We need a wheel drive for a robotic lawn mower: a motor and gearbox in one unit, two to a mower, 10,000 units a year. It's for a large mower manufacturer that reopens our contract every year. I don't want any one parts maker able to hold us up, and the unit has to fit their chassis, hub and main board as they are.

The chassis wall has a 25 mm hole with a 0.5 mm chamfer, which takes a register 2 mm high, and four M4 screws on a 36 mm circle that reach up to 9 mm into the unit. Behind the wall is a tunnel 50 mm across and 150 mm deep, with a side opening near its end for the leads. The hub has a 17 mm hexagon socket with its corners rounded to 19 mm. It sits from 4 to 50 mm ahead of the wall and is held by an M10 bolt in the end. The board gives 24 V three-phase, 48 W lasting. It wants three 5 V position signals back, with at least 1,500 edges per wheel turn, because the mower steers by the difference between its wheels. Motor power goes through a three-way plug, signals through a five-way.

The wheel turns at 30 rpm and needs 6 Nm all day at up to 40 °C, and 15 Nm for a few seconds over a root. If it jams, the drive must stand 22.5 Nm for the 2 s until the board cuts off. Each wheel carries 30 kg, call it 300 N at the middle of the hub, plus 110 N of push or pull along the axle. Play at the wheel should stay under 1 degree and mass under 1.1 kg with leads. The wheel side gets rain and wet grass, so aim for IP53 there; the rest sits inside the mower. It should run 2,000 hours without service.

The designer's answer:

**What the wheel asks for**

At 30 rpm, 6 Nm is 18.8 W at the wheel, from 48 W at the board. The drive may lose about 60% on the way, but the heat must leave through a body under 50 mm across. Three load cases size the metal: 22.5 Nm on a jammed wheel, 300 N acting 27 mm ahead of the chassis wall, and 110 N along the axle either way. Stations below are millimetres behind that wall.

**Getting to 30 rpm inside the tunnel**

A direct drive would need no gears. With a rotor of 16 mm radius and 100 mm length, 6 Nm takes 6 / (2π × 0.016² × 0.1) = 37 kPa of shear in the air gap. A small motor without a fan gives around 10.

A worm could give 150:1 in one mesh, but at about 40% efficiency it wants 18.8 / 0.4 = 47 W from the motor shaft, before the motor's own losses. It also turns the motor across the tunnel.

Planetary stages keep everything on one axis. With a 46-tooth ring and an 8-tooth sun, one stage gives at most 6.75:1, so two give 45.6:1. The motor would then have to hold 6 / (45.6 × 0.79) = 0.17 Nm all day. Three stages, with suns of 8, 11 and 14 teeth, give 6.75 × 5.182 × 4.286 = 149.9:1. The motor runs at 4,500 rpm and 0.07 Nm. At 70% efficiency that makes 0.07 × 149.9 × 0.7 = 7.3 Nm at the wheel.

The module is 0.6. The ring's tooth roots lie at 29.2 mm diameter and four M3 screws pass on a 34 mm circle, which leaves 0.8 mm of wall. At module 0.7 the same 46 teeth would cut into the screws.

**Which planets may be plastic**

Each stage has three planets. At 22.5 Nm a third-stage pin carries 22.5 / (3 × 0.0091) = 824 N, half of it on each mesh. With a root factor of about 2.7, the tooth root sees 412 / (8.5 × 0.6) × 2.7 = 218 MPa. That is too much for glass-filled nylon, so these planets are case-hardened 16MnCr5.

In the second stage the pin load falls to 227 N. Planets 12 mm wide see about 43 MPa, and the first stage sees less. Both are moulded in PA6-GF30, which damps the fast meshes and suits 60,000 pieces a year. Their teeth are thinned by 0.08 mm, because nylon grows with heat and damp.

The pins stand out from one carrier plate. In the last stage that bends them to about 600 MPa (824 N × 4.55 mm on a 4 mm pin), which hardened dowel pins bear. The output carrier is 8 mm thick to hold them; the inner two are 4.4 mm.

**Three equal rings and a floating train**

One ring 39 mm long would save two seams. Three equal rings of 13 mm make one broached part at 30,000 a year, so I take the seams. Spigots centre the rings. A 3 mm dowel at each joint lines up the teeth and could carry the full torque alone: 22.5 / 0.017 = 1,320 N, or 187 MPa in shear.

The two inner carriers have no bearings and centre themselves on their meshes. The output carrier can't: it is fixed to the wheel's shaft, and wheel load pushes it slightly off the ring's axis. The third sun's teeth are therefore thinned by 0.045 mm, so that it can follow.

**Carrying the wheel on a 10 mm shaft**

A sealed 6900 ball bearing sits in the register and an HK1210 needle bearing 12 mm behind it, centre to centre. Under 300 N the needle bearing carries 300 × 28.5 / 12 = 713 N and the ball bearing 1,013 N. With a rating of about 2.7 kN, the ball bearing lasts (2.7 / 1.013)³ = 19 million turns, or some 10,000 hours.

An 8 mm keyed shaft would see 170 MPa of bending and 224 MPa of torsion before counting its keyseat. At 10 mm, with no groove at the bearing, these are 87 and 115 MPa. The hub's hexagon is a separate stainless piece, pressed on a round seat that takes the bending and keyed by an 8.5 mm hexagon on the shaft's nose. If the press fit gives no help, that nose is the weakest section in torsion, at about 196 MPa.

Push goes through the ball bearing into the flange's shoulder. Pull is stopped by the output carrier, which runs up against a thrust washer in the flange.

**A motor that reports its position**

The board's three-phase supply calls for a brushless motor. It has six wound teeth and four magnet poles, with a stack 24 mm long. The shaft gives 0.07 Nm × 471 rad/s = 33 W. With roughly 9 W lost in winding, iron and bearings, it draws 42 W.

Three sensors at the wheel would need a ring of 1,500 / 6 = 250 fine pole pairs. Three Hall latches facing a four-pole magnet on the rotor give 12 edges a turn, which the gears multiply to 12 × 149.9 = 1,799. Two flats milled in line on the rotor shaft clock the magnets, so nobody sets the timing.

**How the families are made**

The output flange, carriers and shafts are turned, because their seats must run true. The motor flange and both shields are die-cast with at least 3° of draft on their pockets, then turned at the seats. The 480,000 laminations are stamped. Insulators, terminal ring and rear cap are moulded. Bearings, pins, dowels and screws are catalogue sizes.

**Leads**

Both leads leave the side of the rear cap through one grooved rubber grommet. The phase wires are soldered to forked terminals 3.6 mm apart, on a tower that passes through a window in the rear shield, so this is done after the motor is closed. The signal wires are soldered to the Hall board before it goes in. The power lead passes a ferrite.

**Building and opening it**

The shaft with its carrier goes into the flange from behind, and the hexagon is pressed on from the front. Ring, planets, washer and carrier are stacked stage by stage, with grease. The finished motor is turned into mesh, and four M3 × 55 screws close the gearbox from the front. Their heads lie below the mounting face, so the gearbox opens only off the mower. Two screws free the rear cap and two more the Hall board.

**Check against the brief**

- Chassis and hub: met. Register 25 × 2; M4 threads 10 deep; 17 mm hexagon from 4 to 50 ahead of the wall, corners at 19; M10 end thread.
- Board: three-way and five-way plugs, but the buyer has yet to name the types they must mate with.
- Tunnel: the unit fits. The body is 42 mm, the grommet reaches 22.4 from the axis, and the cap ends at 134. The leads leave at 125 to 129; the side opening, whose place and size I need from the buyer, must also pass the ferrite and power plug.
- 30 rpm: met, 4,500 / 149.9. At 2 A the motor's 42 W take 42 / 2 = 21 V of the board's 24.
- 6 Nm all day: 7.3 Nm by torque; heat to be tested. I estimate a 60 K rise in open still air, so 100 °C on a 40 °C day; the tunnel, with 4 mm round the body, adds to that. If the planets get too hot there, they need another plastic. The nylon bears 130 °C, but plastic gearboxes are often held well below that.
- 15 Nm briefly: about 3.8 A, or 91 W; to be tested, once the buyer confirms that the board gives this for a few seconds.
- 22.5 Nm for 2 s: shaft, pins and dowels hold by calculation. The last ring's flanks, at an estimated 1,130 MPa, and the second planets' nylon teeth, at 43 MPa when hot, are to be tested.
- 300 N and 110 N: the shaft and ball bearing hold under 300 N. Doubled for the bearing's press fit, the shaft's 87 MPa of bending is 174, against a fatigue strength of some 400. The press fits of the hexagon and the carrier, which both take the pull, are to be tested.
- Signal edges: met, 1,799.
- Play under 1 degree: estimated 0.88, which leaves little for scatter; to be measured.
- 1.1 kg: estimated 0.95; to be weighed.
- IP53: to be tested. It rests on the bearing's seals and close spigots. The plugs are unsealed.
- 2,000 hours: the ball bearing meets it; nylon planets and grease are to be tested.
- Second sources: met for bearings, pins and screws; missed so far for the magnets, the winding and every other part made to our drawing. Before release I approve two makers for each, from samples run in finished drives.

There is no brake, so holding still on a slope is missed: only friction and the motor's cogging hold the mower; shorted phases slow it but can't hold it still. Before release the drive needs a no-back clutch, which locks when the wheel drives and frees when the motor does, since the board has no output for a brake. Its best place is between rotor and pinion, where the torque is least, but the pinion is pressed into the rotor's shaft, so that joint has to be laid out anew. The torque it must hold follows from the steepest slope, the wheel's diameter and the whole mower's weight, which the buyer has to name: the 30 kg on each driven wheel leave out what its other wheels carry. It must fit the 16 mm left in the tunnel and be tested for heat and wear downhill. The model still lacks this clutch.

design.py (build123d, millimetres) builds the pieces and their assembly, and ends with product, the parts list, where each made piece names the folder of its shop programs. Its other words: bodies: what moves as one, the first standing still; joins: how the copies of a body hold; joints: a tree, each at 0 in the pose drawn; couples: gears, screws, belts and cables; cables: drawn only; order: each copy with the way it comes from, and how far; show: about six seconds of the product at work; stands: false if it is held, hung or bolted down; mounted: what a wall, door or bench holds; planet: wheels on a carrier; part_of: the larger machine; in_place: wound, tied or threaded where it sits; carries: the load of its use; yearly: how many are made in a year; spec: the ratings, loads, sizes and flows of such a product; drives: what moves each axis; tools: tool points with their payload. Part 1 of 2:

FILE: design.py
"""Wheel gearmotor of a robotic mower: a 24 V brushless motor with Hall sensors, and three planetary stages of 149.9:1."""

import math

from build123d import *

# Pieces are built about z. A station (_AT) is a distance behind the mounting face; angles run from the top toward the leads.

# ---------------------------------------------------------------- common sizes
BODY_D = 42
EDGE, LEAD = 0.3, 0.5  # edge break and lead-in chamfer
PRESS, SLIP, BOND = 0.03, 0.04, 0.04  # interference, sliding play and glue gap, on the diameter
BEARING_FIT, DOWEL_FIT, PIN_FIT, CUP_FIT = 0.015, 0.02, 0.01, 0.04  # how far a seat lies under size: output bearing, dowel, planet pin, drawn cup
DRIVE_FIT, CARRIER_FIT = 0.02, 0.04  # interference on the output shaft: of the adapter on its ground seat, of the carrier on its milled hexagon
SHAFT_FIT, FREE_FIT = 0.005, 0.02  # a k5 seat over size; the play round a ring or dowel that slides in
PITCH = {2: 0.4, 2.5: 0.45, 3: 0.5, 4: 0.7, 10: 1.5}
TAP_DRILL = {2: 1.6, 2.5: 2.05, 3: 2.5, 4: 3.3, 10: 8.5}
CAST_DRAFT, MOULD_DRAFT, CAST_FILLET = 3, 2, 0.7

# ---------------------------------------------------------------- output flange
FLANGE_L = 30
PILOT_D, PILOT_H, PILOT_BLEND = 25, 2, 0.4
MOUNT_CIRCLE, MOUNT_M, MOUNT_DEPTH, MOUNT_DRILLED = 36, 4, 10, 12.5
TIE_CIRCLE, TIE_TURN, TIE_M, TIE_HOLE, TIE_WELL_D = 34, 45, 3, 3.2, 7.2
TIE_SEAT_AT, TIE_L = 18, 55
SPIGOT_D, SPIGOT_H, SEAM = 39, 1.5, 0.1  # centres each ring in the piece before it
DOWEL_D, DOWEL_L, DOWEL_TURN, DOWEL_DRILLED = 3, 8, 22.5, 5
DOWEL_HOLE, DOWEL_SOCKET = DOWEL_D - DOWEL_FIT, DOWEL_D + FREE_FIT  # tight in the piece before it, free in the next
BALL_BEARING, BALL_AT = (10, 22, 6), -1.5  # 6900-2RS: bore, outside, width
NEEDLE_BEARING, NEEDLE_AT = (12, 16, 10), 8.5  # HK1210
BALL_SEAT_D, NEEDLE_SEAT_D = BALL_BEARING[1] - BEARING_FIT, NEEDLE_BEARING[1] - CUP_FIT
FLANGE_RELIEF_D, FLANGE_NECK_D, NEEDLE_LEAD, CARRIER_ROOM_D = 19, 14, 3, 27
PLANET_RELIEF = 0.6  # keeps the ends of the steel planets' teeth off the flange

# ---------------------------------------------------------------- hexagon and output shaft
HEX_AF, HEX_D, HEX_L, HEX_AT, HEX_TURN, HEX_CHAMFER = 17, 19, 46, -50, 80, 1.3  # takes a wheel hub with a 17 mm socket
WHEEL_M, WHEEL_DEPTH, WHEEL_SINK_D = 10, 18, 11.4
SET_M, SET_L, SET_AT, SET_SINK = 4, 4, -9.5, 0.2
HEX_BOSS_D = 13  # bears on the ball bearing's inner ring and closes the shaft off from the weather
SHAFT_D, SHAFT_AT, SHAFT_CHAMFER, SHOULDER_R, CENTRE_D, JOURNAL_PLAY = BALL_BEARING[0], -26, 1, 0.3, 2.4, 0.01
NOSE_D, NOSE_AF, NOSE_FLATS_AT, NOSE_RUNOUT_R = SHAFT_D - 0.01, 8.5, -12.5, 1  # the adapter is pressed on the round and keyed by the hexagon
ADAPTER_BORE, ADAPTER_PILOT, CHIP_ROOM_D, CHIP_ROOM_W = NOSE_D - DRIVE_FIT, 8.7, 10.2, 2
DIMPLE_D, DIMPLE_DEPTH = 4.5, 0.6  # takes the tip of the set screw
DRIVE_AF, DRIVE_PILOT = 10, 10.2  # the output carrier's hexagon
JOURNAL_AT = BALL_AT + BALL_BEARING[2]
ADAPTER_SEAT_AT, CHIP_ROOM_AT = NOSE_FLATS_AT - NOSE_RUNOUT_R - LEAD, SHAFT_AT - LEAD - CHIP_ROOM_W

# ---------------------------------------------------------------- gears
MODULE, PRESSURE_ANGLE, DEDENDUM, ROOT_ROUND = 0.6, 20, 1.25, 0.32
RING_TEETH, RING_SHIFT, RING_BORE, RING_ROOT_D, RING_L = 46, 0.2, 27, 29.2, 13
STEEL_BACKLASH, NYLON_BACKLASH = 0.02, 0.08  # taken off each tooth; nylon grows with heat and damp
STAGES, PLANETS = (3, 2, 1), 3
SUN = {1: (8, 0.42, 6.3), 2: (11, 0.3, 8.1), 3: (14, 0.22, 9.8)}  # teeth, shift, tip diameter
PLANET = {1: (19, -0.13, 12.4), 2: (17, 0.24, 11.6), 3: (16, -0.03, 10.75)}
# The wheel's load moves the output carrier off the ring's axis, so its planets have play both in the ring and on the floating sun. The output has under 0.9 degrees of backlash.
SUN_BACKLASH = {1: STEEL_BACKLASH, 2: STEEL_BACKLASH, 3: 0.045}
ORBIT = {1: 8.27, 2: 8.68, 3: 9.1}  # centre distances
PLANET_W = {1: 8, 2: 12, 3: 8.5}  # the second planets' roots bear 14 MPa at the rated torque and 43 MPa at the peak
PLANET_BORE = {1: 4.09, 2: 4.07, 3: 4.04}
GATE_WELL_D, GATE_WELL_DEPTH = 7.8, 0.6  # sinks the gate of a moulded planet under its thrust face
CARRIER_T, CARRIER_D = {1: 4.4, 2: 4.4, 3: 8}, 26.2
CARRIER_TURN = {1: 0, 2: 0, 3: HEX_TURN}
PIN_D, PIN_OVER, PIN_L = 4, 0.01, {1: 12, 2: 16, 3: 16}  # ISO 8734 pins are ground to m6, over size
PIN_HOLE = PIN_D - PIN_FIT
STUB_D, STUB_L = {1: 3, 2: 5, 3: 7}, {1: 7, 2: 4.2, 3: 4.2}  # each sun's knurled stub is pressed into what drives it
WASHER_D, WASHER_BORE, WASHER_T, END_PLAY = 26.4, 12.4, 0.3, 0.1
SUN_SETBACK = 0.3  # keeps the end of each sun off the carrier that floats before it
RING_AT = {stage: FLANGE_L + RING_L * k for k, stage in enumerate(STAGES)}
GEARS_END = RING_AT[1] + RING_L - SPIGOT_H
STAGE_L = {stage: CARRIER_T[stage] + PLANET_W[stage] + WASHER_T + 3 * END_PLAY for stage in STAGES}
WASHER_AT = {stage: GEARS_END - END_PLAY - WASHER_T - sum(STAGE_L[k] for k in range(1, stage)) for stage in STAGES}
PLANET_AT = {stage: WASHER_AT[stage] - END_PLAY - PLANET_W[stage] for stage in STAGES}
CARRIER_AT = {stage: PLANET_AT[stage] - END_PLAY - CARRIER_T[stage] for stage in STAGES}
CARRIER_ROOM_AT = CARRIER_AT[3] - END_PLAY - WASHER_T  # a fourth washer on this floor stops the output against a pull on the wheel
RATIO = {stage: 1 + RING_TEETH / SUN[stage][0] for stage in STAGES}

# ---------------------------------------------------------------- motor flange, shields and housing
MOTOR_AT, HOUSING_END, MOTOR_END = 76, 123, 134
MOTOR_TURN = 90  # the motor's own x points to the lead exit
MOTOR_PILOT_D, MOTOR_PILOT_H, MOTOR_CIRCLE, MOTOR_M, MOTOR_HOLE, MOTOR_SCREW_L = 16, 2, 26, 3, 3.4, 8
ADAPTER_T, ADAPTER_FLOOR, ADAPTER_POCKET, ADAPTER_RIB, ADAPTER_BOSS_D = MOTOR_AT - GEARS_END, 3.5, (18.6, 35), 8, 6.4
SHIELD_D, SHIELD_T, SHIELD_WEB, SHIELD_POCKET, SHIELD_RIB = 40, 5, 2.2, (19.4, 27.2), 6.4
HUB_D, HUB_PROUD, REAR_HUB_PROUD, HUB_HOLE = 17.4, 1.2, 2.2, 9.5
ROTOR_BEARING, FRONT_BEARING_AT, REAR_BEARING_AT = (5, 13, 4), 77.5, 115.5  # 695-ZZ
ROTOR_SEAT_D = ROTOR_BEARING[1] + FREE_FIT  # the front bearing is bonded in; the rear one slides under the wave washer
WAVES, WAVE_D, WAVE_BORE, WAVE_T, WAVE_GAP, WAVE_FREE = 3, 12.7, 10.2, 0.15, 0.7, 1.1
REAR_SHIELD_AT, REAR_SHIELD_T, REAR_WEB, REGISTER_L, REAR_RIM_D, END_TURN_ROOM_D = 117.5, 4, 2, 2, 39.4, 30.4
WINDOW, WINDOW_CORNER = (4.6, 11), 1.2  # two of them pass the towers of the terminal ring
BOLT_R, BOLT_ANGLES, BOLT_M, BOLT_HOLE, BOLT_L = 17, (60, 120, 240, 300), 2.5, 2.8, 45
BOLT_WELL_W, BOLT_WELL_DEPTH = 5, 2.6
POST_R, POST_D, POST_DRAFT, POST_TAPPED, POST_DRILLED = 12.8, 5, 1.5, 5, 6
BOARD_POSTS, CAP_POSTS, BOARD_M, CAP_M, BOARD_SCREW_L, CAP_SCREW_L = (60, 240), (120, 300), 2, 2.5, 5, 6
HOUSING_AT, HOUSING_NECK_D = MOTOR_AT + SEAM, 37.2

# ---------------------------------------------------------------- stator and rotor
STATOR_D, STATOR_BORE, STACK_AT, LAMINATIONS, LAMINATION_T = 38, 19, 87, 48, 0.5
SLOTS, TOOTH_W, SHOE_X, YOKE_X, SLOT_MOUTH, SLOT_R = 6, 4.6, 10.6, 14.6, 2, 0.4
STACK_L = LAMINATIONS * LAMINATION_T
INSULATOR_D, INSULATOR_BORE, INSULATOR_T, PEG_D, PEG_L = 36.8, 19.4, 1, 2.6, 2.5
INSULATOR_AF = 36  # across two flats, which keep the stump of the gate off the housing
GUARD_H, GUARD_T, GUARD_W, GUARD_DRAFT = 4.2, 0.9, (7, 9), 0.5
LINER_T, COIL_X, COIL_BUILD = 0.2, (10.95, 14.25), (3, 4)
DISC_D, DISC_BORE, DISC_T = 31, 17.8, 0.25  # insulates the front end turns from the shield and the motor screws
COVER_D, COVER_BORE, COVER_T, COVER_LEG, COVER_LEG_R = 29, 19.6, 1, (1, 3, 2), 10.4  # the terminal ring, which covers the rear end turns
TOWER, TOWER_X, TOWER_H, TOWER_CORNER, TOWER_DRAFT, GROOVE_X, GROOVE_W = (3.6, 10), 12, 4.8, 0.8, 1, 12.9, 1
TERMINAL_X, TERMINAL_SHANK, TERMINAL_COLLAR, TERMINAL_POST, TERMINAL_FORK = 11.5, (1, 4), (2.2, 0.4), (1.8, 3.4), (1, 1.2)  # across, high
COVER_AT = STACK_AT + STACK_L + INSULATOR_T + GUARD_H
TERMINAL_AT = COVER_AT + COVER_T + TOWER_H
ROTOR_AT, ROTOR_D, ROTOR_COLLAR_D, ROTOR_COLLAR_L, ROTOR_RELIEF, SOCKET_DEPTH = 68, 7, 8, 1.5, 0.1, 8
CORE_D, POLES, MAGNET_ARC, MAGNET_T, RIB_W, RIB_H, SLEEVE_D, SLEEVE_T = 13.4, 4, 75, 2, 1.6, 0.8, 18, 0.2
HOLDER_AT, HOLDER_BORE, HOLDER_HUB_D, HOLDER_L, HOLDER_T, SENSOR_MAGNET = 120.5, 4, 7, 2.5, 1, (4, 14, 2)
CLOCK_DEPTH = 0.5  # two flats in line on the rotor shaft clock the core and the sensor magnet; a pole of each begins at the flat
SENSOR_AT = HOLDER_AT + HOLDER_L
SUN_AT = {stage: PLANET_AT[stage] + SUN_SETBACK for stage in STAGES}
SUN_W = {3: CARRIER_AT[2] - SUN_AT[3], 2: CARRIER_AT[1] - SUN_AT[2], 1: ROTOR_AT - SUN_AT[1]}

# ---------------------------------------------------------------- Hall board, cap and grommet
BOARD_AT, BOARD_D, BOARD_T, BOARD_HOLE, BOARD_NOTCH_W, BOARD_FLAT_X = 127.2, 32, 1, 2.2, 6.4, 15
BOARD_HOLES, BOARD_NOTCHES = ([-angle for angle in posts] for posts in (BOARD_POSTS, CAP_POSTS))  # its sensors face the motor
HALL_R, HALL_ANGLES, PAD_D, PAD_PITCH, PAD_HOLE = 5.6, (90, 210, 330), 1.4, 2, 0.8
PHASE_GAP = 1.4  # from the signal pads to the posts of the phase terminals, across the axis
PAD_X = TERMINAL_X - TERMINAL_POST[0] / 2 - PHASE_GAP - PAD_D / 2  # the wire ends stand between the sensor magnet and the terminals, over neither
CAP_D, CAP_L, CAP_WALL, CAP_R = 41.4, MOTOR_END - HOUSING_END, 1.8, 2.2
CAP_LIP_D, CAP_LIP_L, CAP_HOLE = 39.8, 1.3, 2.9
CAP_WELL_D, CAP_WELL_DEPTH, CAP_WELL_WALL = 5.6, 2.2, 1.3  # sinks the heads of the screws
GROMMET_W, GROMMET_H, GROMMET_X, GROMMET_LIP = 11.6, 7.2, (16.2, 22.4), 1.6
SQUEEZE = 0.12  # of the grommet, by the cap and round each wire
PHASE_ROW_AT, PHASE_PITCH, SIGNAL_ROW_AT = 124.8, 3.6, 129  # the pitch keeps the soldered wraps on the phase terminals apart

# ---------------------------------------------------------------- leads, as they lie round the unit
POWER_D, SIGNAL_D, PHASE_WIRE_D, SIGNAL_WIRE_D, LINK_D = 6, 5, 1.6, 1.3, 0.5
POWER_ROUTE = [(109, -28.5, 27.5), (76, -23.5, 36.5), (40, -11.5, 44), (19, 6, 45.5), (6.5, 26.5, 39), (-8, 39, 28.5), (-33, 35, 13), (-44, 20, 9), (-53, 2, 8.5)]
SIGNAL_ROUTE = [(106, -20.5, 36.5), (87, -9.5, 44), (58, 6, 50.5), (33, 17.5, 51.5), (10.5, 24, 47), (-9.5, 25, 34.5), (-20, 18.5, 21), (-23, 5, 9), (-15, -9.5, 4.5), (2.5, -23, 4.5), (27, -31.5, 11)]
SIGNAL_LAY = (312, 240, 24, 96, 168)  # where each wire lies round the middle of its sleeve
PHASE_TAILS = [(-33.5, -47, 14), (-33, -49.5, 13), (-30.5, -51, 12)]  # where the three wires fan out to the plug
FERRITE, FERRITE_AT, FERRITE_TURN = (9, 16, 28), (-51, -22.5), -66.5  # bore, outside, length
LEAD_RISE, LEAD_ENTRY, LEAD_SLANT = 1.4, (0, -2.1, -17), 28  # the power lead enters the ferrite aslant, and leaves at the top of its bore
STRAP_W, STRAP_T, STRAP_HEAD, BUNDLE_D = 2.5, 0.9, (4, 4.6, 4), 3.6
POWER_PLUG, POWER_PLUG_PITCH, POWER_COLLAR_L, POWER_SLOT_L = (21, 6.4, 26), 6.9, 6, 16
POWER_PLUG_AT, POWER_PLUG_ROW, POWER_PLUG_WAY = (-24, -52.2, 16), (0.04, 0.51, 0.86), (0.94, 0.28, -0.21)
SIGNAL_PLUG, SIGNAL_PLUG_PITCH, SIGNAL_FLANGE = (13.6, 4, 20), 2.5, (16, 5, 1)
SIGNAL_PLUG_AT, SIGNAL_PLUG_ROW, SIGNAL_PLUG_WAY = (52, -31, 16.4), (0.13, -0.04, 0.99), (0.97, 0.2, -0.12)
CONTACT_AT, CONTACT_BARREL_L = 1, 5
LABEL_T = 0.1
LABELS = {"flange": (4, 15, -40, 48), "gearbox": (40, 28, -25, 83), "motor": (100, 17, 55, 150)}  # station, length, from and to angle


# ================================================================ sketches that several pieces share
def polar(radius, angle):
    return radius * math.cos(math.radians(angle)), radius * math.sin(math.radians(angle))


def lean(height, draft):
    return height * math.tan(math.radians(draft))


def chamfered(corners):
    """Corners (diameter, z), or (diameter, z, chamfer), as plain points."""
    points = []
    for k, (d, z, *size) in enumerate(corners):
        for other in (corners[k - 1], corners[(k + 1) % len(corners)]) if size else ():
            share = size[0] / math.hypot((other[0] - d) / 2, other[1] - z)
            points.append((d + (other[0] - d) * share, z + (other[1] - z) * share))
        if not size:
            points.append((d, z))
    return points


def half_section(*corners):
    with BuildSketch(Plane.XZ) as section:
        with BuildLine():
            Polyline([(d / 2, z) for d, z in chamfered(corners)], close=True)
        make_face()
    return section.sketch


def ring_section(bore, outside, start, end, chamfer=None):
    size = (chamfer,) if chamfer else ()
    return half_section((bore, start, *size), (outside, start, *size), (outside, end, *size), (bore, end, *size))


def sunk_hole(d, depth, sink=EDGE):
    """A hole down from z = 0, with a chamfered mouth."""
    with BuildPart() as hole:
        revolve(half_section((0, 0), (d + 2 * sink, 0), (d, -sink), (d, -depth), (0, -depth)), Axis.Z)
    return hole.part


def tapped_hole(size, depth, drilled, sink=EDGE):
    """A blind thread down from z = 0, with the tap drill's hole and point under it."""
    core = TAP_DRILL[size]
    with BuildPart() as hole:
        add(sunk_hole(size, depth, sink))
        revolve(half_section((0, -depth), (core, -depth), (core, -drilled), (0, -drilled - 0.3 * core)), Axis.Z)
    return hole.part


def root_d(teeth, shift):
    return MODULE * (teeth + 2 * shift - 2 * DEDENDUM)


def tooth_flank(teeth, shift, root, tip, backlash, shares=(0, 0.45, 0.75, 1)):
    """Root, and places on the involute up to the tip, as (radius, angle from the tooth's middle)."""
    alpha = math.radians(PRESSURE_ANGLE)
    base = MODULE * teeth / 2 * math.cos(alpha)
    at_base = (math.pi / 2 + 2 * shift * math.tan(alpha) - backlash / MODULE) / teeth + math.tan(alpha) - alpha
    first, last = (math.sqrt(max((d / 2 / base) ** 2 - 1, 0)) for d in (root, tip))
    rolls = [first + (last - first) * share for share in shares]
    flank = [(base * math.hypot(1, roll), math.degrees(at_base - roll + math.atan(roll))) for roll in rolls]
    return [(root / 2, flank[0][1]), *flank]


def gear_outline(teeth, shift, tip, backlash, root=None):
    """An involute spur gear with a tooth on +x. Its roots are fully rounded, unless a root circle is given."""
    foot, *flank = tooth_flank(teeth, shift, root or root_d(teeth, shift) + 2 * ROOT_ROUND, tip, backlash)
    bottom, step = (root or root_d(teeth, shift)) / 2, 360 / teeth
    with BuildSketch() as outline:
        with BuildLine():
            for middle in (step * k for k in range(teeth)):
                for side in (-1, 1):
                    places = [polar(r, middle + side * angle) for r, angle in flank]
                    Spline(places)
                    if flank[0][0] - foot[0] > 1e-6:
                        Line(polar(foot[0], middle + side * foot[1]), places[0])
                CenterArc((0, 0), tip / 2, middle - flank[-1][1], 2 * flank[-1][1])
                ThreePointArc(polar(foot[0], middle + foot[1]), polar(bottom, middle + step / 2), polar(foot[0], middle + step - foot[1]))
        make_face()
    return outline.sketch


def d_hole(d):
    """A bore with the flat that clocks it, on +x."""
    with BuildSketch() as outline:
        Circle(d / 2)
        with Locations((d / 2 - CLOCK_DEPTH, 0)):
            Rectangle(d, d, align=(Align.MIN, Align.CENTER), mode=Mode.SUBTRACT)
    return outline.sketch


TIE_PLACES = [polar(TIE_CIRCLE / 2, TIE_TURN + 90 * k) for k in range(4)]
MOUNT_PLACES = [polar(MOUNT_CIRCLE / 2, 90 * k) for k in range(4)]
MOTOR_PLACES = [polar(MOTOR_CIRCLE / 2, 90 * k) for k in range(4)]
BOLT_PLACES = [polar(BOLT_R, angle) for angle in BOLT_ANGLES]
DOWEL_PLACE = polar(TIE_CIRCLE / 2, DOWEL_TURN)
PHASE_HOLES = [PHASE_PITCH * k for k in (-1, 0, 1)]
SIGNAL_HOLES = [PAD_PITCH * k for k in (-2, -1, 0, 1, 2)]


def facing_front(z):
    return Plane.XY.offset(z).rotated((180, 0, 0))


# ================================================================ output
def make_hexagon_adapter():
    end, seat, room = (at - HEX_AT for at in (BALL_AT, ADAPTER_SEAT_AT, CHIP_ROOM_AT))
    core, socket = TAP_DRILL[WHEEL_M], room + CHIP_ROOM_W
    with BuildPart() as adapter:
        revolve(half_section(
            (WHEEL_M, 0, (WHEEL_SINK_D - WHEEL_M) / 2), (HEX_D, 0, HEX_CHAMFER), (HEX_D, HEX_L, HEX_CHAMFER), (HEX_BOSS_D, HEX_L), (HEX_BOSS_D, end, EDGE),
            (ADAPTER_BORE, end, EDGE), (ADAPTER_BORE, seat), (ADAPTER_PILOT, seat - 0.3 * (ADAPTER_BORE - ADAPTER_PILOT)), (ADAPTER_PILOT, socket),
            (CHIP_ROOM_D, socket), (CHIP_ROOM_D, room), (core, room), (core, WHEEL_DEPTH), (WHEEL_M, WHEEL_DEPTH)), Axis.Z)
        with BuildSketch():
            RegularPolygon(HEX_AF / 2, 6, major_radius=False, rotation=30)
        extrude(amount=end, mode=Mode.INTERSECT)
        with BuildSketch(Plane.XY.offset(socket)):
            RegularPolygon(NOSE_AF / 2, 6, major_radius=False, rotation=30)
        extrude(amount=end - socket, mode=Mode.SUBTRACT)
        with Locations(Plane((HEX_AF / 2, 0, SET_AT - HEX_AT), z_dir=(1, 0, 0))):
            add(sunk_hole(SET_M, HEX_AF / 2, SET_SINK), mode=Mode.SUBTRACT)
    return adapter.part


def make_output_flange():
    needle_end, floor = NEEDLE_AT + NEEDLE_BEARING[2], FLANGE_L - SPIGOT_H
    with BuildPart() as flange:
        revolve(half_section(
            (BALL_SEAT_D, -PILOT_H, EDGE), (PILOT_D, -PILOT_H, EDGE), (PILOT_D, 0), (BODY_D, 0, 0.2), (BODY_D, FLANGE_L - SEAM, 0.2),
            (SPIGOT_D, FLANGE_L - SEAM, EDGE), (SPIGOT_D, floor), (RING_ROOT_D, floor), (RING_ROOT_D, floor - PLANET_RELIEF),
            (CARRIER_ROOM_D, floor - PLANET_RELIEF, EDGE), (CARRIER_ROOM_D, CARRIER_ROOM_AT),
            (FLANGE_NECK_D, CARRIER_ROOM_AT, EDGE), (FLANGE_NECK_D, needle_end), (NEEDLE_SEAT_D, needle_end), (NEEDLE_SEAT_D, NEEDLE_AT),
            (FLANGE_RELIEF_D, NEEDLE_AT - NEEDLE_LEAD), (FLANGE_RELIEF_D, JOURNAL_AT), (BALL_SEAT_D, JOURNAL_AT)), Axis.Z)
        fillet(flange.edges().filter_by(GeomType.CIRCLE).filter_by_position(Axis.Z, 0, 0).sort_by(SortBy.RADIUS)[0], PILOT_BLEND)
        with Locations(*[Pos(*place) * facing_front(0).location for place in MOUNT_PLACES]):
            add(tapped_hole(MOUNT_M, MOUNT_DEPTH, MOUNT_DRILLED), mode=Mode.SUBTRACT)
        with Locations(*[Pos(*place) * facing_front(0).location for place in TIE_PLACES]):
            CounterBoreHole(TIE_HOLE / 2, TIE_WELL_D / 2, TIE_SEAT_AT, FLANGE_L)
        with Locations((*DOWEL_PLACE, floor)):
            add(sunk_hole(DOWEL_HOLE, DOWEL_DRILLED), mode=Mode.SUBTRACT)
    return flange.part


def make_output_shaft():
    """Its origin lies in the mounting face. It has no groove or keyseat where the wheel bends it."""
    seat, journal, end = SHAFT_D + SHAFT_FIT, NEEDLE_BEARING[0] - JOURNAL_PLAY, CARRIER_AT[3] + CARRIER_T[3]
    with BuildPart() as shaft:
        revolve(half_section(
            (0, SHAFT_AT + CENTRE_D / 2), (CENTRE_D, SHAFT_AT), (NOSE_D, SHAFT_AT, SHAFT_CHAMFER), (NOSE_D, BALL_AT), (seat, BALL_AT),
            (seat, JOURNAL_AT), (journal, JOURNAL_AT, EDGE), (journal, end, LEAD), (0, end)), Axis.Z)
        fillet(shaft.edges().filter_by(GeomType.CIRCLE).filter_by_position(Axis.Z, JOURNAL_AT, JOURNAL_AT).sort_by(SortBy.RADIUS)[0], SHOULDER_R)
        with BuildSketch(Plane.XY.offset(CARRIER_AT[3])):
            Circle(journal)
            RegularPolygon((DRIVE_AF + CARRIER_FIT) / 2, 6, major_radius=False, rotation=30, mode=Mode.SUBTRACT)
        extrude(amount=CARRIER_T[3], mode=Mode.SUBTRACT)
        with BuildSketch(Plane.XZ):
            with Locations(((NOSE_AF - FREE_FIT) / 2, NOSE_FLATS_AT)):
                RectangleRounded(SHAFT_D, -SHAFT_AT, NOSE_RUNOUT_R, align=(Align.MIN, Align.MAX))
        flat = extrude(amount=SHAFT_D / 2, both=True, mode=Mode.PRIVATE)
        with PolarLocations(0, 6):
            add(flat, mode=Mode.SUBTRACT)
        with Locations(Plane((SHAFT_D / 2, 0, SET_AT), z_dir=(1, 0, 0))):
            Hole(DIMPLE_D / 2, DIMPLE_DEPTH)
    return shaft.part


# ================================================================ gears
def ring_spaces():
    return gear_outline(RING_TEETH, RING_SHIFT, RING_ROOT_D, -STEEL_BACKLASH, root=RING_BORE)


def make_ring_gear():
    floor = RING_L - SPIGOT_H
    with BuildPart() as ring:
        revolve(half_section(
            (RING_BORE - 1, -SPIGOT_H), (SPIGOT_D - SLIP, -SPIGOT_H, EDGE), (SPIGOT_D - SLIP, 0), (BODY_D, 0, 0.2), (BODY_D, RING_L - SEAM, 0.2),
            (SPIGOT_D, RING_L - SEAM, EDGE), (SPIGOT_D, floor), (RING_BORE - 1, floor)), Axis.Z)
        extrude(ring_spaces(), amount=RING_L, both=True, mode=Mode.SUBTRACT)
        with Locations(*TIE_PLACES):
            Hole(TIE_HOLE / 2)
        with Locations(DOWEL_PLACE):
            Hole(DOWEL_HOLE / 2)
        with Locations(Pos(*DOWEL_PLACE) * facing_front(-SPIGOT_H).location):
            Hole(DOWEL_SOCKET / 2, DOWEL_DRILLED)
    return ring.part


def pin_places(stage):
    return [polar(ORBIT[stage], 360 / PLANETS * k) for k in range(PLANETS)]


def carrier_plate(stage, bore):
    thick = CARRIER_T[stage]
    with BuildPart() as plate:
        revolve(half_section((bore, 0, EDGE), (CARRIER_D, 0, EDGE), (CARRIER_D, thick, EDGE), (bore, thick)), Axis.Z)
        with Locations(*[(*place, thick) for place in pin_places(stage)]):
            add(sunk_hole(PIN_HOLE, thick, 0.2), mode=Mode.SUBTRACT)
    return plate.part


def make_output_carrier():
    with BuildPart() as carrier:
        add(carrier_plate(3, DRIVE_PILOT))
        with BuildSketch():
            RegularPolygon(DRIVE_AF / 2, 6, major_radius=False, rotation=30)
        extrude(amount=CARRIER_T[3], mode=Mode.SUBTRACT)
    return carrier.part


def make_second_carrier():
    return carrier_plate(2, STUB_D[3])


def make_first_carrier():
    return carrier_plate(1, STUB_D[2])


def planet_wheel(stage, backlash):
    with BuildPart() as wheel:
        extrude(gear_outline(*PLANET[stage], backlash), amount=PLANET_W[stage])
        revolve(ring_section(PLANET_BORE[stage], PLANET[stage][2] + 0.2, 0, PLANET_W[stage], EDGE), Axis.Z, mode=Mode.INTERSECT)
    return wheel.part


def make_third_planet():
    return planet_wheel(3, STEEL_BACKLASH)


def gate_well(stage):
    """The recess in a moulded planet's rear face, with the bore's chamfer under it."""
    bore, face = PLANET_BORE[stage], PLANET_W[stage]
    floor = face - GATE_WELL_DEPTH
    with BuildPart() as well:
        revolve(half_section(
            (0, floor - EDGE), (bore, floor - EDGE), (bore + 2 * EDGE, floor), (GATE_WELL_D, floor), (GATE_WELL_D + 2 * lean(GATE_WELL_DEPTH, MOULD_DRAFT), face), (0, face)), Axis.Z)
    return well.part


def moulded_planet(stage):
    with BuildPart() as wheel:
        add(planet_wheel(stage, NYLON_BACKLASH))
        add(gate_well(stage), mode=Mode.SUBTRACT)
    return wheel.part


def make_second_planet():
    return moulded_planet(2)


def make_first_planet():
    return moulded_planet(1)


def sun_wheel(stage):
    """The stub lies under the root circle, so that the hob runs out over it."""
    width, stub, blank = SUN_W[stage], STUB_D[stage] + PRESS, SUN[stage][2] + 0.2
    with BuildPart() as wheel:
        extrude(gear_outline(*SUN[stage], SUN_BACKLASH[stage]), amount=width)
        revolve(half_section((0, 0), (blank, 0, EDGE), (blank, width, EDGE), (0, width)), Axis.Z, mode=Mode.INTERSECT)
        revolve(half_section((0, width), (stub, width), (stub, width + STUB_L[stage], EDGE), (0, width + STUB_L[stage])), Axis.Z)
    return wheel.part


def make_third_sun():
    return sun_wheel(3)


def make_second_sun():
    return sun_wheel(2)


def make_motor_pinion():
    return sun_wheel(1)


def make_thrust_washer():
    with BuildPart() as washer:
        revolve(ring_section(WASHER_BORE, WASHER_D, 0, WASHER_T), Axis.Z)
    return washer.part


# ================================================================ motor flange, shields and housing
def motor_flange_pockets():
    """Four cored pockets between ribs; the heads of the motor screws lie in them."""
    with BuildPart() as pockets:
        with BuildSketch() as outline:
            Circle(ADAPTER_POCKET[1] / 2)
            Circle(ADAPTER_POCKET[0] / 2, mode=Mode.SUBTRACT)
            for turn in (TIE_TURN, -TIE_TURN):
                Rectangle(BODY_D, ADAPTER_RIB, rotation=turn, mode=Mode.SUBTRACT)
            with Locations(DOWEL_PLACE):
                Circle(ADAPTER_BOSS_D / 2, mode=Mode.SUBTRACT)
            fillet(outline.vertices(), 1.5)
        extrude(amount=ADAPTER_T - ADAPTER_FLOOR, taper=CAST_DRAFT)
        fillet(pockets.edges().group_by(Axis.Z)[-1], CAST_FILLET)
    return pockets.part


def make_motor_flange():
    with BuildPart() as flange:
        revolve(half_section(
            (MOTOR_PILOT_D, 0, EDGE), (SPIGOT_D - SLIP, 0, EDGE), (SPIGOT_D - SLIP, SPIGOT_H), (BODY_D, SPIGOT_H, 0.2), (BODY_D, ADAPTER_T, 0.2),
            (MOTOR_PILOT_D, ADAPTER_T, LEAD)), Axis.Z)
        add(motor_flange_pockets(), mode=Mode.SUBTRACT)
        with Locations(*MOTOR_PLACES):
            Hole(MOTOR_HOLE / 2)
        with Locations(*[Pos(*place) * facing_front(0).location for place in TIE_PLACES]):
            add(sunk_hole(TIE_M, ADAPTER_T), mode=Mode.SUBTRACT)
        with Locations(Pos(*DOWEL_PLACE) * facing_front(0).location):
            add(sunk_hole(DOWEL_SOCKET, DOWEL_DRILLED), mode=Mode.SUBTRACT)
    return flange.part


def front_shield_pockets():
    with BuildPart() as pockets:
        with BuildSketch(Plane.XY.offset(SHIELD_T)) as outline:
            Circle(SHIELD_POCKET[1] / 2)
            Circle(SHIELD_POCKET[0] / 2, mode=Mode.SUBTRACT)
            for turn in (0, 90):
                Rectangle(BODY_D, SHIELD_RIB, rotation=turn, mode=Mode.SUBTRACT)
            fillet(outline.vertices(), 1.3)
        extrude(amount=SHIELD_WEB - SHIELD_T, taper=CAST_DRAFT)
        fillet(pockets.edges().group_by(Axis.Z)[0], CAST_FILLET)
    return pockets.part


def make_front_shield():
    seat, hub = FRONT_BEARING_AT - MOTOR_AT, SHIELD_T + HUB_PROUD
    with BuildPart() as shield:
        revolve(half_section(
            (HUB_HOLE, -MOTOR_PILOT_H), (MOTOR_PILOT_D - SLIP, -MOTOR_PILOT_H, EDGE), (MOTOR_PILOT_D - SLIP, 0), (SHIELD_D - SLIP, 0, EDGE),
            (SHIELD_D - SLIP, SHIELD_T, EDGE), (HUB_D, SHIELD_T), (HUB_D, hub, EDGE), (ROTOR_SEAT_D, hub, EDGE), (ROTOR_SEAT_D, seat), (HUB_HOLE, seat)), Axis.Z)
        add(front_shield_pockets(), mode=Mode.SUBTRACT)
        with Locations(*[Pos(*place) * facing_front(0).location for place in MOTOR_PLACES]):
            add(sunk_hole(MOTOR_M, SHIELD_T), mode=Mode.SUBTRACT)
        with Locations(*BOLT_PLACES):
            Hole(BOLT_HOLE / 2)
        with BuildSketch():
            for angle in BOLT_ANGLES:
                SlotCenterPoint(polar(BOLT_R + BOLT_WELL_W / 2, angle), polar(BOLT_R, angle), BOLT_WELL_W)
        extrude(amount=BOLT_WELL_DEPTH, mode=Mode.SUBTRACT)
    return shield.part


POST_TOP = {BOARD_POSTS: BOARD_AT - REAR_SHIELD_AT, CAP_POSTS: MOTOR_END - CAP_WELL_DEPTH - CAP_WALL - REAR_SHIELD_AT}


def rear_shield_posts():
    with BuildPart() as posts:
        for angles, top in POST_TOP.items():
            with Locations(*[(*polar(POST_R, angle), REAR_SHIELD_T) for angle in angles]):
                height = top - REAR_SHIELD_T
                Cone(POST_D / 2 + lean(height, POST_DRAFT), POST_D / 2, height, align=(Align.CENTER, Align.CENTER, Align.MIN))
    return posts.part


def rear_shield_room():
    """The cored room over the terminal ring, and the two windows from it through the web."""
    mouth, depth = -REAR_HUB_PROUD - 1, REAR_SHIELD_T - REAR_WEB
    side = 2 * lean(depth - mouth, 2 * CAST_DRAFT)
    with BuildPart() as room:
        revolve(half_section((HUB_D, mouth), (END_TURN_ROOM_D + side / 2, mouth), (END_TURN_ROOM_D - side / 2, depth), (HUB_D + side, depth)), Axis.Z)
        fillet(room.edges().group_by(Axis.Z)[-1], CAST_FILLET)
        with BuildSketch(Plane.XY.offset(depth - 1)):
            with PolarLocations(TOWER_X, 2):
                RectangleRounded(*WINDOW, WINDOW_CORNER)
        extrude(amount=REAR_WEB + 1, taper=CAST_DRAFT)
    return room.part


ROOM_MIDDLE_D = (HUB_D + END_TURN_ROOM_D) / 2
REAR_SEAT_FLOOR = REAR_BEARING_AT + ROTOR_BEARING[2] + WAVE_GAP - REAR_SHIELD_AT
REAR_RIM_END_D = REAR_RIM_D - 2 * lean(REAR_SHIELD_T - REGISTER_L, CAST_DRAFT)


def make_rear_shield():
    with BuildPart() as shield:
        revolve(half_section(
            (ROTOR_SEAT_D, -REAR_HUB_PROUD, EDGE), (ROOM_MIDDLE_D, -REAR_HUB_PROUD), (ROOM_MIDDLE_D, 0), (SHIELD_D - SLIP, 0, EDGE), (SHIELD_D - SLIP, REGISTER_L),
            (REAR_RIM_D, REGISTER_L), (REAR_RIM_END_D, REAR_SHIELD_T), (HUB_HOLE, REAR_SHIELD_T), (HUB_HOLE, REAR_SEAT_FLOOR),
            (ROTOR_SEAT_D, REAR_SEAT_FLOOR)), Axis.Z)
        add(rear_shield_room(), mode=Mode.SUBTRACT)
        add(rear_shield_posts())
        with Locations(*[Pos(*place) * facing_front(0).location for place in BOLT_PLACES]):
            add(sunk_hole(BOLT_M, REAR_SHIELD_T, 0.2), mode=Mode.SUBTRACT)
        for angles, size in ((BOARD_POSTS, BOARD_M), (CAP_POSTS, CAP_M)):
            with Locations(*[(*polar(POST_R, angle), POST_TOP[angles]) for angle in angles]):
                add(tapped_hole(size, POST_TAPPED, POST_DRILLED, 0.2), mode=Mode.SUBTRACT)
    return shield.part


HOUSING_STEPS = [at - HOUSING_AT for at in (MOTOR_AT + SHIELD_T, STACK_AT, REAR_SHIELD_AT, HOUSING_END)]


def make_motor_housing():
    front, stack, rear, end = HOUSING_STEPS
    with BuildPart() as housing:
        revolve(half_section(
            (SHIELD_D, 0, EDGE), (BODY_D, 0, 0.2), (BODY_D, end, 0.2), (SHIELD_D, end, EDGE), (SHIELD_D, rear), (STATOR_D, rear, EDGE), (STATOR_D, stack),
            (HOUSING_NECK_D, stack), (HOUSING_NECK_D, front), (SHIELD_D, front)), Axis.Z)
    return housing.part


# ================================================================ stator
def slot_corners():
    """One slot between the teeth at 0 and 60 degrees, with its mouth running into the bore."""
    middle = 180 / SLOTS
    along, across = Vector(*polar(1, middle)), Vector(*polar(SLOT_MOUTH / 2, middle - 90))
    lip = across + along * ((SHOE_X - across.X) / along.X)
    half = [across + along * (STATOR_BORE / 2 - 1.5), lip, Vector(SHOE_X, TOOTH_W / 2), Vector(YOKE_X, TOOTH_W / 2)]
    apex = along * (YOKE_X / along.X)
    return [(p.X, p.Y) for p in (*half, apex, *[along * 2 * p.dot(along) - p for p in half[::-1]])]


def slot_outline():
    with BuildSketch() as slot:
        Polygon(*slot_corners(), align=None)
        fillet(slot.vertices(), SLOT_R)
    return slot.sketch


def stator_outline(outside, bore, notches):
    with BuildSketch() as outline:
        Circle(outside / 2)
        Circle(bore / 2, mode=Mode.SUBTRACT)
        with PolarLocations(0, SLOTS):
            add(slot_outline(), mode=Mode.SUBTRACT)
        for angle in notches:
            SlotCenterPoint(polar(BOLT_R + BOLT_HOLE, angle), polar(BOLT_R, angle), BOLT_HOLE, mode=Mode.SUBTRACT)
    return outline.sketch


TEETH_ANGLES = [360 / SLOTS * k for k in range(SLOTS)]


def make_lamination():
    with BuildPart() as lamination:
        extrude(stator_outline(STATOR_D - BOND, STATOR_BORE, TEETH_ANGLES), amount=LAMINATION_T)
    return lamination.part


def make_insulator():
    """Covers one end of the stack. Guards keep the end turns on the teeth; two pegs clock it in the spare notches."""
    with BuildPart() as insulator:
        with BuildSketch():
            add(stator_outline(INSULATOR_D, INSULATOR_BORE, BOLT_ANGLES))
            Rectangle(BODY_D, INSULATOR_AF, mode=Mode.INTERSECT)
        extrude(amount=INSULATOR_T)
        with BuildSketch(Plane.XY.offset(INSULATOR_T)):
            with PolarLocations(SHOE_X - 1, SLOTS):
                Rectangle(2, GUARD_W[0])
            Circle(INSULATOR_BORE / 2, mode=Mode.SUBTRACT)
            with PolarLocations(YOKE_X + GUARD_T / 2, SLOTS):
                Rectangle(GUARD_T, GUARD_W[1])
        extrude(amount=GUARD_H, taper=GUARD_DRAFT)
        with PolarLocations(BOLT_R, 2):
            Cone(PEG_D / 2 - lean(PEG_L, MOULD_DRAFT), PEG_D / 2, PEG_L, align=(Align.CENTER, Align.CENTER, Align.MAX))
    return insulator.part


def make_insulating_disc():
    with BuildPart() as disc:
        revolve(ring_section(DISC_BORE, DISC_D, 0, DISC_T), Axis.Z)
    return disc.part


def make_terminal_ring():
    """Lies on the insulator's inner guards, with legs between them. One tower holds the phase terminals, the other the star point;
    the winding's ends rise in their grooves."""
    with BuildPart() as ring:
        revolve(ring_section(COVER_BORE, COVER_D, 0, COVER_T), Axis.Z)
        with PolarLocations(COVER_LEG_R, SLOTS, 180 / SLOTS):
            Box(*COVER_LEG, align=(Align.CENTER, Align.CENTER, Align.MAX))
        with BuildSketch(Plane.XY.offset(COVER_T)):
            with PolarLocations(TOWER_X, 2):
                RectangleRounded(*TOWER, TOWER_CORNER)
        extrude(amount=TOWER_H, taper=TOWER_DRAFT)
        with BuildSketch(Plane.XY.offset(COVER_T + TOWER_H)):
            with Locations(*[(side * (GROOVE_X + 2 * GROOVE_W), y) for side in (1, -1) for y in PHASE_HOLES]):
                Rectangle(4 * GROOVE_W, GROOVE_W)
        extrude(amount=-COVER_T - TOWER_H, taper=TOWER_DRAFT, mode=Mode.SUBTRACT)
        with Locations(*[(side * TERMINAL_X, y) for side in (1, -1) for y in PHASE_HOLES]):
            Hole(TERMINAL_SHANK[0] / 2)
    return ring.part


def make_slot_liner():
    with BuildPart() as liner:
        with BuildSketch():
            add(slot_outline())
            add(offset(slot_outline(), -LINER_T, mode=Mode.PRIVATE), mode=Mode.SUBTRACT)
            Rectangle(2 * (STATOR_BORE / 2 + 2.4), SLOT_MOUTH + 1, rotation=180 / SLOTS, mode=Mode.SUBTRACT)
        extrude(amount=STACK_L)
    return liner.part


def make_coil():
    """38 turns round the tooth on +x; z = 0 is the middle of the stack."""
    wide, long = TOOTH_W + 2 * LINER_T, STACK_L + 2 * INSULATOR_T
    with BuildPart() as coil:
        for x, build in zip(COIL_X, COIL_BUILD):
            with BuildSketch(Plane.YZ.offset(x)):
                RectangleRounded(wide + 2 * build, long + 2 * build, build + 0.5)
        loft()
        Box(2 * YOKE_X, wide, long, mode=Mode.SUBTRACT)
    return coil.part


# ================================================================ rotor
def rotor_shaft_corners():
    """From the pinion's end to the sensor's end; z = 0 at the pinion's end."""
    seat, free, body, tail = ROTOR_BEARING[0] + SHAFT_FIT, ROTOR_BEARING[0] - ROTOR_RELIEF, ROTOR_D - BOND, SENSOR_MAGNET[0] - BOND
    stations = [
        (free, ROTOR_AT, EDGE), (free, FRONT_BEARING_AT - 1), (seat, FRONT_BEARING_AT - LEAD), (seat, FRONT_BEARING_AT + ROTOR_BEARING[2]),
        (body, FRONT_BEARING_AT + ROTOR_BEARING[2]), (body, STACK_AT - ROTOR_COLLAR_L), (ROTOR_COLLAR_D, STACK_AT - ROTOR_COLLAR_L), (ROTOR_COLLAR_D, STACK_AT),
        (body, STACK_AT), (body, REAR_BEARING_AT, EDGE), (seat, REAR_BEARING_AT), (seat, HOLDER_AT - LEAD), (free, HOLDER_AT),
        (HOLDER_BORE + PRESS, HOLDER_AT), (HOLDER_BORE + PRESS, SENSOR_AT - EDGE), (tail, SENSOR_AT), (tail, SENSOR_AT + SENSOR_MAGNET[2], 0.2)]
    return [(d, at - ROTOR_AT, *size) for d, at, *size in stations]


# The flats on the rotor shaft: distance from the axis, and where each begins
ROTOR_FLATS = [((d - BOND) / 2 - CLOCK_DEPTH, at - ROTOR_AT) for d, at in ((ROTOR_D, STACK_AT), (SENSOR_MAGNET[0], SENSOR_AT))]


def make_rotor_shaft():
    corners = rotor_shaft_corners()
    with BuildPart() as shaft:
        revolve(half_section((0, 0), *corners, (0, corners[-1][1])), Axis.Z)
        with Locations(*[(x, 0, z) for x, z in ROTOR_FLATS]):
            Box(ROTOR_D, ROTOR_D, corners[-1][1], align=(Align.MIN, Align.CENTER, Align.MIN), mode=Mode.SUBTRACT)
        with Locations(facing_front(0)):
            add(sunk_hole(STUB_D[1], SOCKET_DEPTH, 0.2), mode=Mode.SUBTRACT)
    return shaft.part


def rotor_core_outline():
    """Four ribs space the magnets."""
    with BuildSketch() as outline:
        Circle((CORE_D - BOND) / 2)
        with PolarLocations(CORE_D / 2, POLES):
            RectangleRounded(2 * RIB_H, RIB_W, EDGE)
    return outline.sketch


def make_rotor_core():
    with BuildPart() as core:
        extrude(rotor_core_outline(), amount=STACK_L)
        extrude(d_hole(ROTOR_D), amount=STACK_L, mode=Mode.SUBTRACT)
        chamfer([edge for face in core.faces().filter_by(Plane.XY) for edge in face.inner_wires()[0].edges()], EDGE)
    return core.part


def make_rotor_magnet():
    """Its chamfered ends lead the sleeve on, which has 0.2 of room on the diameter for glue and scatter."""
    outside = CORE_D + 2 * MAGNET_T
    with BuildPart() as magnet:
        revolve(half_section((CORE_D, 0), (outside, 0, LEAD), (outside, STACK_L, LEAD), (CORE_D, STACK_L)), Axis.Z, MAGNET_ARC)
    return magnet.part


def make_rotor_sleeve():
    with BuildPart() as sleeve:
        revolve(ring_section(SLEEVE_D - 2 * SLEEVE_T, SLEEVE_D, 0, STACK_L), Axis.Z)
    return sleeve.part


def make_magnet_holder():
    """The steel back of the sensor magnet."""
    disc, hub = SENSOR_MAGNET[1], HOLDER_L - HOLDER_T
    with BuildPart() as holder:
        revolve(half_section((HOLDER_BORE, 0, 0.2), (HOLDER_HUB_D, 0, EDGE), (HOLDER_HUB_D, hub), (disc, hub), (disc, HOLDER_L), (HOLDER_BORE, HOLDER_L)), Axis.Z)
    return holder.part

# ================================================================ Hall board, cap and grommet
def board_outline():
    with BuildSketch() as outline:
        Circle(BOARD_D / 2)
        with Locations((BOARD_FLAT_X, 0)):
            Rectangle(BOARD_D, BOARD_D, align=(Align.MIN, Align.CENTER), mode=Mode.SUBTRACT)
        for angle in BOARD_NOTCHES:
            SlotCenterPoint(polar(POST_R + BOARD_NOTCH_W, angle), polar(POST_R, angle), BOARD_NOTCH_W, mode=Mode.SUBTRACT)
    return outline.sketch


def make_hall_board():
    with BuildPart() as board:
        extrude(board_outline(), amount=BOARD_T)
        with Locations(*[polar(POST_R, angle) for angle in BOARD_HOLES]):
            Hole(BOARD_HOLE / 2)
        with Locations(*[(PAD_X, y) for y in SIGNAL_HOLES]):
            Hole(PAD_HOLE / 2)
    return board.part


def cap_wells(d, depth):
    """Two tapered rounds over the posts, down from the cap's end."""
    with BuildPart() as wells:
        with Locations(*[(*polar(POST_R, angle), CAP_L) for angle in CAP_POSTS]):
            Cone(d / 2, d / 2 + lean(depth, MOULD_DRAFT), depth, align=(Align.CENTER, Align.CENTER, Align.MAX))
    return wells.part


def cap_room():
    """The inside of the cap, open toward the motor."""
    bore, depth = CAP_D - 2 * CAP_WALL, CAP_L - CAP_WALL
    with BuildPart() as room:
        revolve(half_section((0, -CAP_LIP_L), (bore + 2 * lean(CAP_LIP_L, MOULD_DRAFT), -CAP_LIP_L), (bore - 2 * lean(depth, MOULD_DRAFT), depth), (0, depth)), Axis.Z)
        add(cap_wells(CAP_WELL_D + 2 * CAP_WELL_WALL, CAP_WELL_DEPTH + CAP_WALL), mode=Mode.SUBTRACT)
        fillet(room.edges().group_by(Axis.Z)[-1], 0.5)
    return room.part


def grommet_outline(width, top, bottom=0.0):
    """The grommet or its notch in the cap's wall, seen along the leads."""
    half = width / 2
    with BuildSketch(Plane.YZ.offset(GROMMET_X[0])) as outline:
        wide = half + lean(top - bottom, MOULD_DRAFT)
        Polygon((-wide, bottom), (wide, bottom), (half, top), (-half, top), align=None)
        fillet(outline.vertices().group_by(Axis.Y)[-1], 1)
    return outline.sketch


def cap_body():
    with BuildPart() as body:
        revolve(half_section(
            (0, -CAP_LIP_L), (CAP_LIP_D - 2 * lean(CAP_LIP_L, MOULD_DRAFT), -CAP_LIP_L), (CAP_LIP_D, 0), (CAP_D, 0),
            (CAP_D - 2 * lean(CAP_L, MOULD_DRAFT), CAP_L), (0, CAP_L)), Axis.Z)
        fillet(body.edges().group_by(Axis.Z)[-1], CAP_R)
        add(cap_wells(CAP_WELL_D, CAP_WELL_DEPTH), mode=Mode.SUBTRACT)
    return body.part


def cap_notch():
    with BuildPart() as notch:
        extrude(grommet_outline(GROMMET_W, GROMMET_H, -CAP_LIP_L), amount=BODY_D / 2)
    return notch.part


def make_rear_cap():
    with BuildPart() as cap:
        add(cap_body())
        add(cap_room(), mode=Mode.SUBTRACT)
        add(cap_notch(), mode=Mode.SUBTRACT)
        with Locations(*[polar(POST_R, angle) for angle in CAP_POSTS]):
            Hole(CAP_HOLE / 2)
    return cap.part


def grommet_holes():
    with BuildPart() as holes:
        with BuildSketch(Plane.YZ.offset(GROMMET_X[0])):
            with Locations(*[(y, PHASE_ROW_AT - HOUSING_END) for y in PHASE_HOLES]):
                Circle(round(PHASE_WIRE_D * (1 - SQUEEZE), 1) / 2)
            with Locations(*[(y, SIGNAL_ROW_AT - HOUSING_END) for y in SIGNAL_HOLES]):
                Circle(round(SIGNAL_WIRE_D * (1 - SQUEEZE), 1) / 2)
        extrude(amount=GROMMET_X[1] - GROMMET_X[0])
    return holes.part


def make_grommet():
    """Drawn at its free size. It grips each wire. A groove all round takes the cap's wall and the housing's rim, so it is neither pulled out nor pushed in."""
    depth = GROMMET_X[1] - GROMMET_X[0]
    with BuildPart() as grommet:
        extrude(grommet_outline(GROMMET_W + 2 * GROMMET_LIP, GROMMET_H + GROMMET_LIP, -CAP_LIP_L), amount=depth)
        add(make_rear_cap(), mode=Mode.SUBTRACT)
        revolve(ring_section(CAP_LIP_D - EDGE, BODY_D, -CAP_LIP_L, 0), Axis.Z, mode=Mode.SUBTRACT)
        extrude(grommet_outline(GROMMET_W * (1 + SQUEEZE), GROMMET_H * (1 + SQUEEZE)), amount=depth)
        Cylinder(GROMMET_X[1], 2 * CAP_L, mode=Mode.INTERSECT)
        add(grommet_holes(), mode=Mode.SUBTRACT)
    return grommet.part


# ================================================================ bought parts
def plain_ring(bore, outside, width, chamfer=None):
    with BuildPart() as ring:
        revolve(ring_section(bore, outside, 0, width, chamfer), Axis.Z)
    return ring.part


def ball_row(size, play=0.0):
    bore, outside, width = size
    with BuildPart() as row:
        with Locations((0, 0, width / 2)):
            Torus((bore + outside) / 4, 0.28 * (outside - bore) / 2 + play)
    return row.part


def bearing_outer_ring(size, race_d, recess_d=None):
    """With its row of balls; a seal lies in the recess."""
    with BuildPart() as ring:
        revolve(half_section((race_d, 0), (size[1], 0, EDGE), (size[1], size[2], EDGE), (race_d, size[2])), Axis.Z)
        add(ball_row(size))
        if recess_d:
            Cylinder(recess_d / 2, 2, mode=Mode.SUBTRACT)
    return ring.part


def bearing_inner_ring(size, outside):
    with BuildPart() as ring:
        revolve(half_section((size[0], 0, EDGE), (outside, 0), (outside, size[2]), (size[0], size[2], EDGE)), Axis.Z)
        add(ball_row(size, 0.01), mode=Mode.SUBTRACT)
    return ring.part


def hex_key_socket(af, depth):
    with BuildPart() as socket:
        with BuildSketch():
            RegularPolygon(af / 2, 6, major_radius=False)
        extrude(amount=-depth)
    return socket.part


def cap_screw(size, length):
    """ISO 4762."""
    head, af = {2.5: (4.5, 2), 3: (5.5, 2.5)}[size]
    with BuildPart() as screw:
        revolve(half_section((0, -length), (size, -length, 0.12 * size), (size, 0), (head, 0), (head, size, 0.1 * size), (0, size)), Axis.Z)
        with Locations((0, 0, size)):
            add(hex_key_socket(af, 0.55 * size), mode=Mode.SUBTRACT)
    return screw.part


def pan_screw(size, length):
    """ISO 7045."""
    head, high = {2: (4, 1.6), 2.5: (5, 2.1)}[size]
    with BuildPart() as screw:
        revolve(half_section((0, -length), (size, -length, 0.12 * size), (size, 0), (head, 0), (head, high), (0, high)), Axis.Z)
        fillet(screw.edges().group_by(Axis.Z)[-1], 0.55 * high)
        with Locations((0, 0, high)):
            for turn in (0, 90):
                Box(0.55 * head, 0.12 * head, 1.2 * high, rotation=(0, 0, turn), mode=Mode.SUBTRACT)
    return screw.part


def make_set_screw():
    with BuildPart() as screw:
        revolve(half_section((0, -SET_L), (SET_M, -SET_L, 0.12 * SET_M), (SET_M, 0, 0.2), (0, 0)), Axis.Z)
        add(hex_key_socket(SET_M / 2, SET_M / 2), mode=Mode.SUBTRACT)
    return screw.part


def dowel(d, length):
    with BuildPart() as pin:
        revolve(half_section((0, 0), (d, 0, 0.1 * d), (d, length, 0.1 * d), (0, length)), Axis.Z)
    return pin.part


def make_sensor_magnet():
    bore, outside, width = SENSOR_MAGNET
    with BuildPart() as magnet:
        revolve(half_section((0, 0), (outside, 0, 0.2), (outside, width, 0.2), (0, width)), Axis.Z)
        extrude(d_hole(bore), amount=width, mode=Mode.SUBTRACT)
    return magnet.part


def make_terminal():
    """The shank points down from the collar at z = 0. The winding is wrapped round the post, and the lead lies in the fork."""
    (shank, sunk), (collar, thick), (post, high) = TERMINAL_SHANK, TERMINAL_COLLAR, TERMINAL_POST
    with BuildPart() as terminal:
        revolve(half_section((0, -sunk), (shank, -sunk, 0.2), (shank, 0), (collar, 0), (collar, thick), (post, thick), (post, high), (0, high)), Axis.Z)
        with Locations((0, 0, high)):
            Box(collar, *TERMINAL_FORK, align=(Align.CENTER, Align.CENTER, Align.MAX), mode=Mode.SUBTRACT)
    return terminal.part


def make_wave_washer():
    """Drawn at its free height: fitted, it is pressed down to WAVE_GAP."""
    rise = (WAVE_FREE - WAVE_T) / 2
    rims = [Spline([(*polar(d / 2, angle), rise + polar(rise, WAVES * angle)[0]) for angle in range(0, 360, 15)], periodic=True) for d in (WAVE_BORE, WAVE_D)]
    with BuildPart() as washer:
        add(Solid.extrude(Face.make_surface_from_curves(*[rim.edge() for rim in rims]), (0, 0, WAVE_T)))
    return washer.part


def make_ferrite():
    with BuildPart() as ferrite:
        revolve(ring_section(*FERRITE[:2], -FERRITE[2] / 2, FERRITE[2] / 2), Axis.Z)
        fillet(ferrite.edges().filter_by(GeomType.CIRCLE), 0.9)
    return ferrite.part


def cable_tie(bore):
    """Drawn tight round the z axis, with its head on +x and its tail cut off."""
    with BuildPart() as tie:
        revolve(ring_section(bore, bore + 2 * STRAP_T, -STRAP_W / 2, STRAP_W / 2), Axis.Z)
        with Locations((bore / 2 + STRAP_T / 2 + STRAP_HEAD[0] / 2, 0, 0)):
            Box(*STRAP_HEAD)
        with Locations((bore / 2 + STRAP_T / 2 + STRAP_HEAD[0], 0, 0)):
            Box(STRAP_HEAD[0] / 2, STRAP_W, STRAP_W, mode=Mode.SUBTRACT)
    return tie.part


def make_power_plug():
    """The wires enter at z = 0."""
    wide, thick, long = POWER_PLUG
    with BuildPart() as plug:
        with BuildSketch():
            RectangleRounded(wide, thick, 0.4)
        extrude(amount=POWER_COLLAR_L)
        with BuildSketch():
            RectangleRounded(wide - 0.6, thick - 0.4, 0.4)
        extrude(amount=long)
        with BuildSketch(Plane.XY.offset(long)):
            with GridLocations(POWER_PLUG_PITCH, 1, 2, 1):
                Rectangle(0.7, thick)
        extrude(amount=-POWER_SLOT_L, mode=Mode.SUBTRACT)
        with BuildSketch():
            with GridLocations(POWER_PLUG_PITCH, 1, 3, 1):
                Rectangle(POWER_PLUG_PITCH - 1.7, thick - 1.6)
            with GridLocations(POWER_PLUG_PITCH, 1, 2, 1):
                Rectangle(0.6, thick - 1.6)
        extrude(amount=POWER_COLLAR_L + CONTACT_AT, mode=Mode.SUBTRACT)
        with BuildSketch():
            with GridLocations(POWER_PLUG_PITCH, 1, 3, 1):
                Rectangle(POWER_PLUG_PITCH - 2.3, 2)
        extrude(amount=long, mode=Mode.SUBTRACT)
        with Locations((0, thick / 2, POWER_COLLAR_L / 3)):
            with GridLocations(POWER_PLUG_PITCH, 1, 3, 1):
                Box(1.4, 0.8, 1.6)
    return plug.part


def crimp_contact(wire, wide, thick, long):
    """A crimp barrel from z = 0, and the box that takes the mating pin."""
    with BuildPart() as contact:
        revolve(ring_section(wire, wire + 0.6, 0, CONTACT_BARREL_L + 1), Axis.Z)
        with Locations((0, 0, CONTACT_BARREL_L + 1)):
            Box(wide, thick, long, align=(Align.CENTER, Align.CENTER, Align.MIN))
        with Locations((0, 0, CONTACT_BARREL_L + 2)):
            Box(wide - 0.6, thick - 0.6, long, align=(Align.CENTER, Align.CENTER, Align.MIN), mode=Mode.SUBTRACT)
    return contact.part
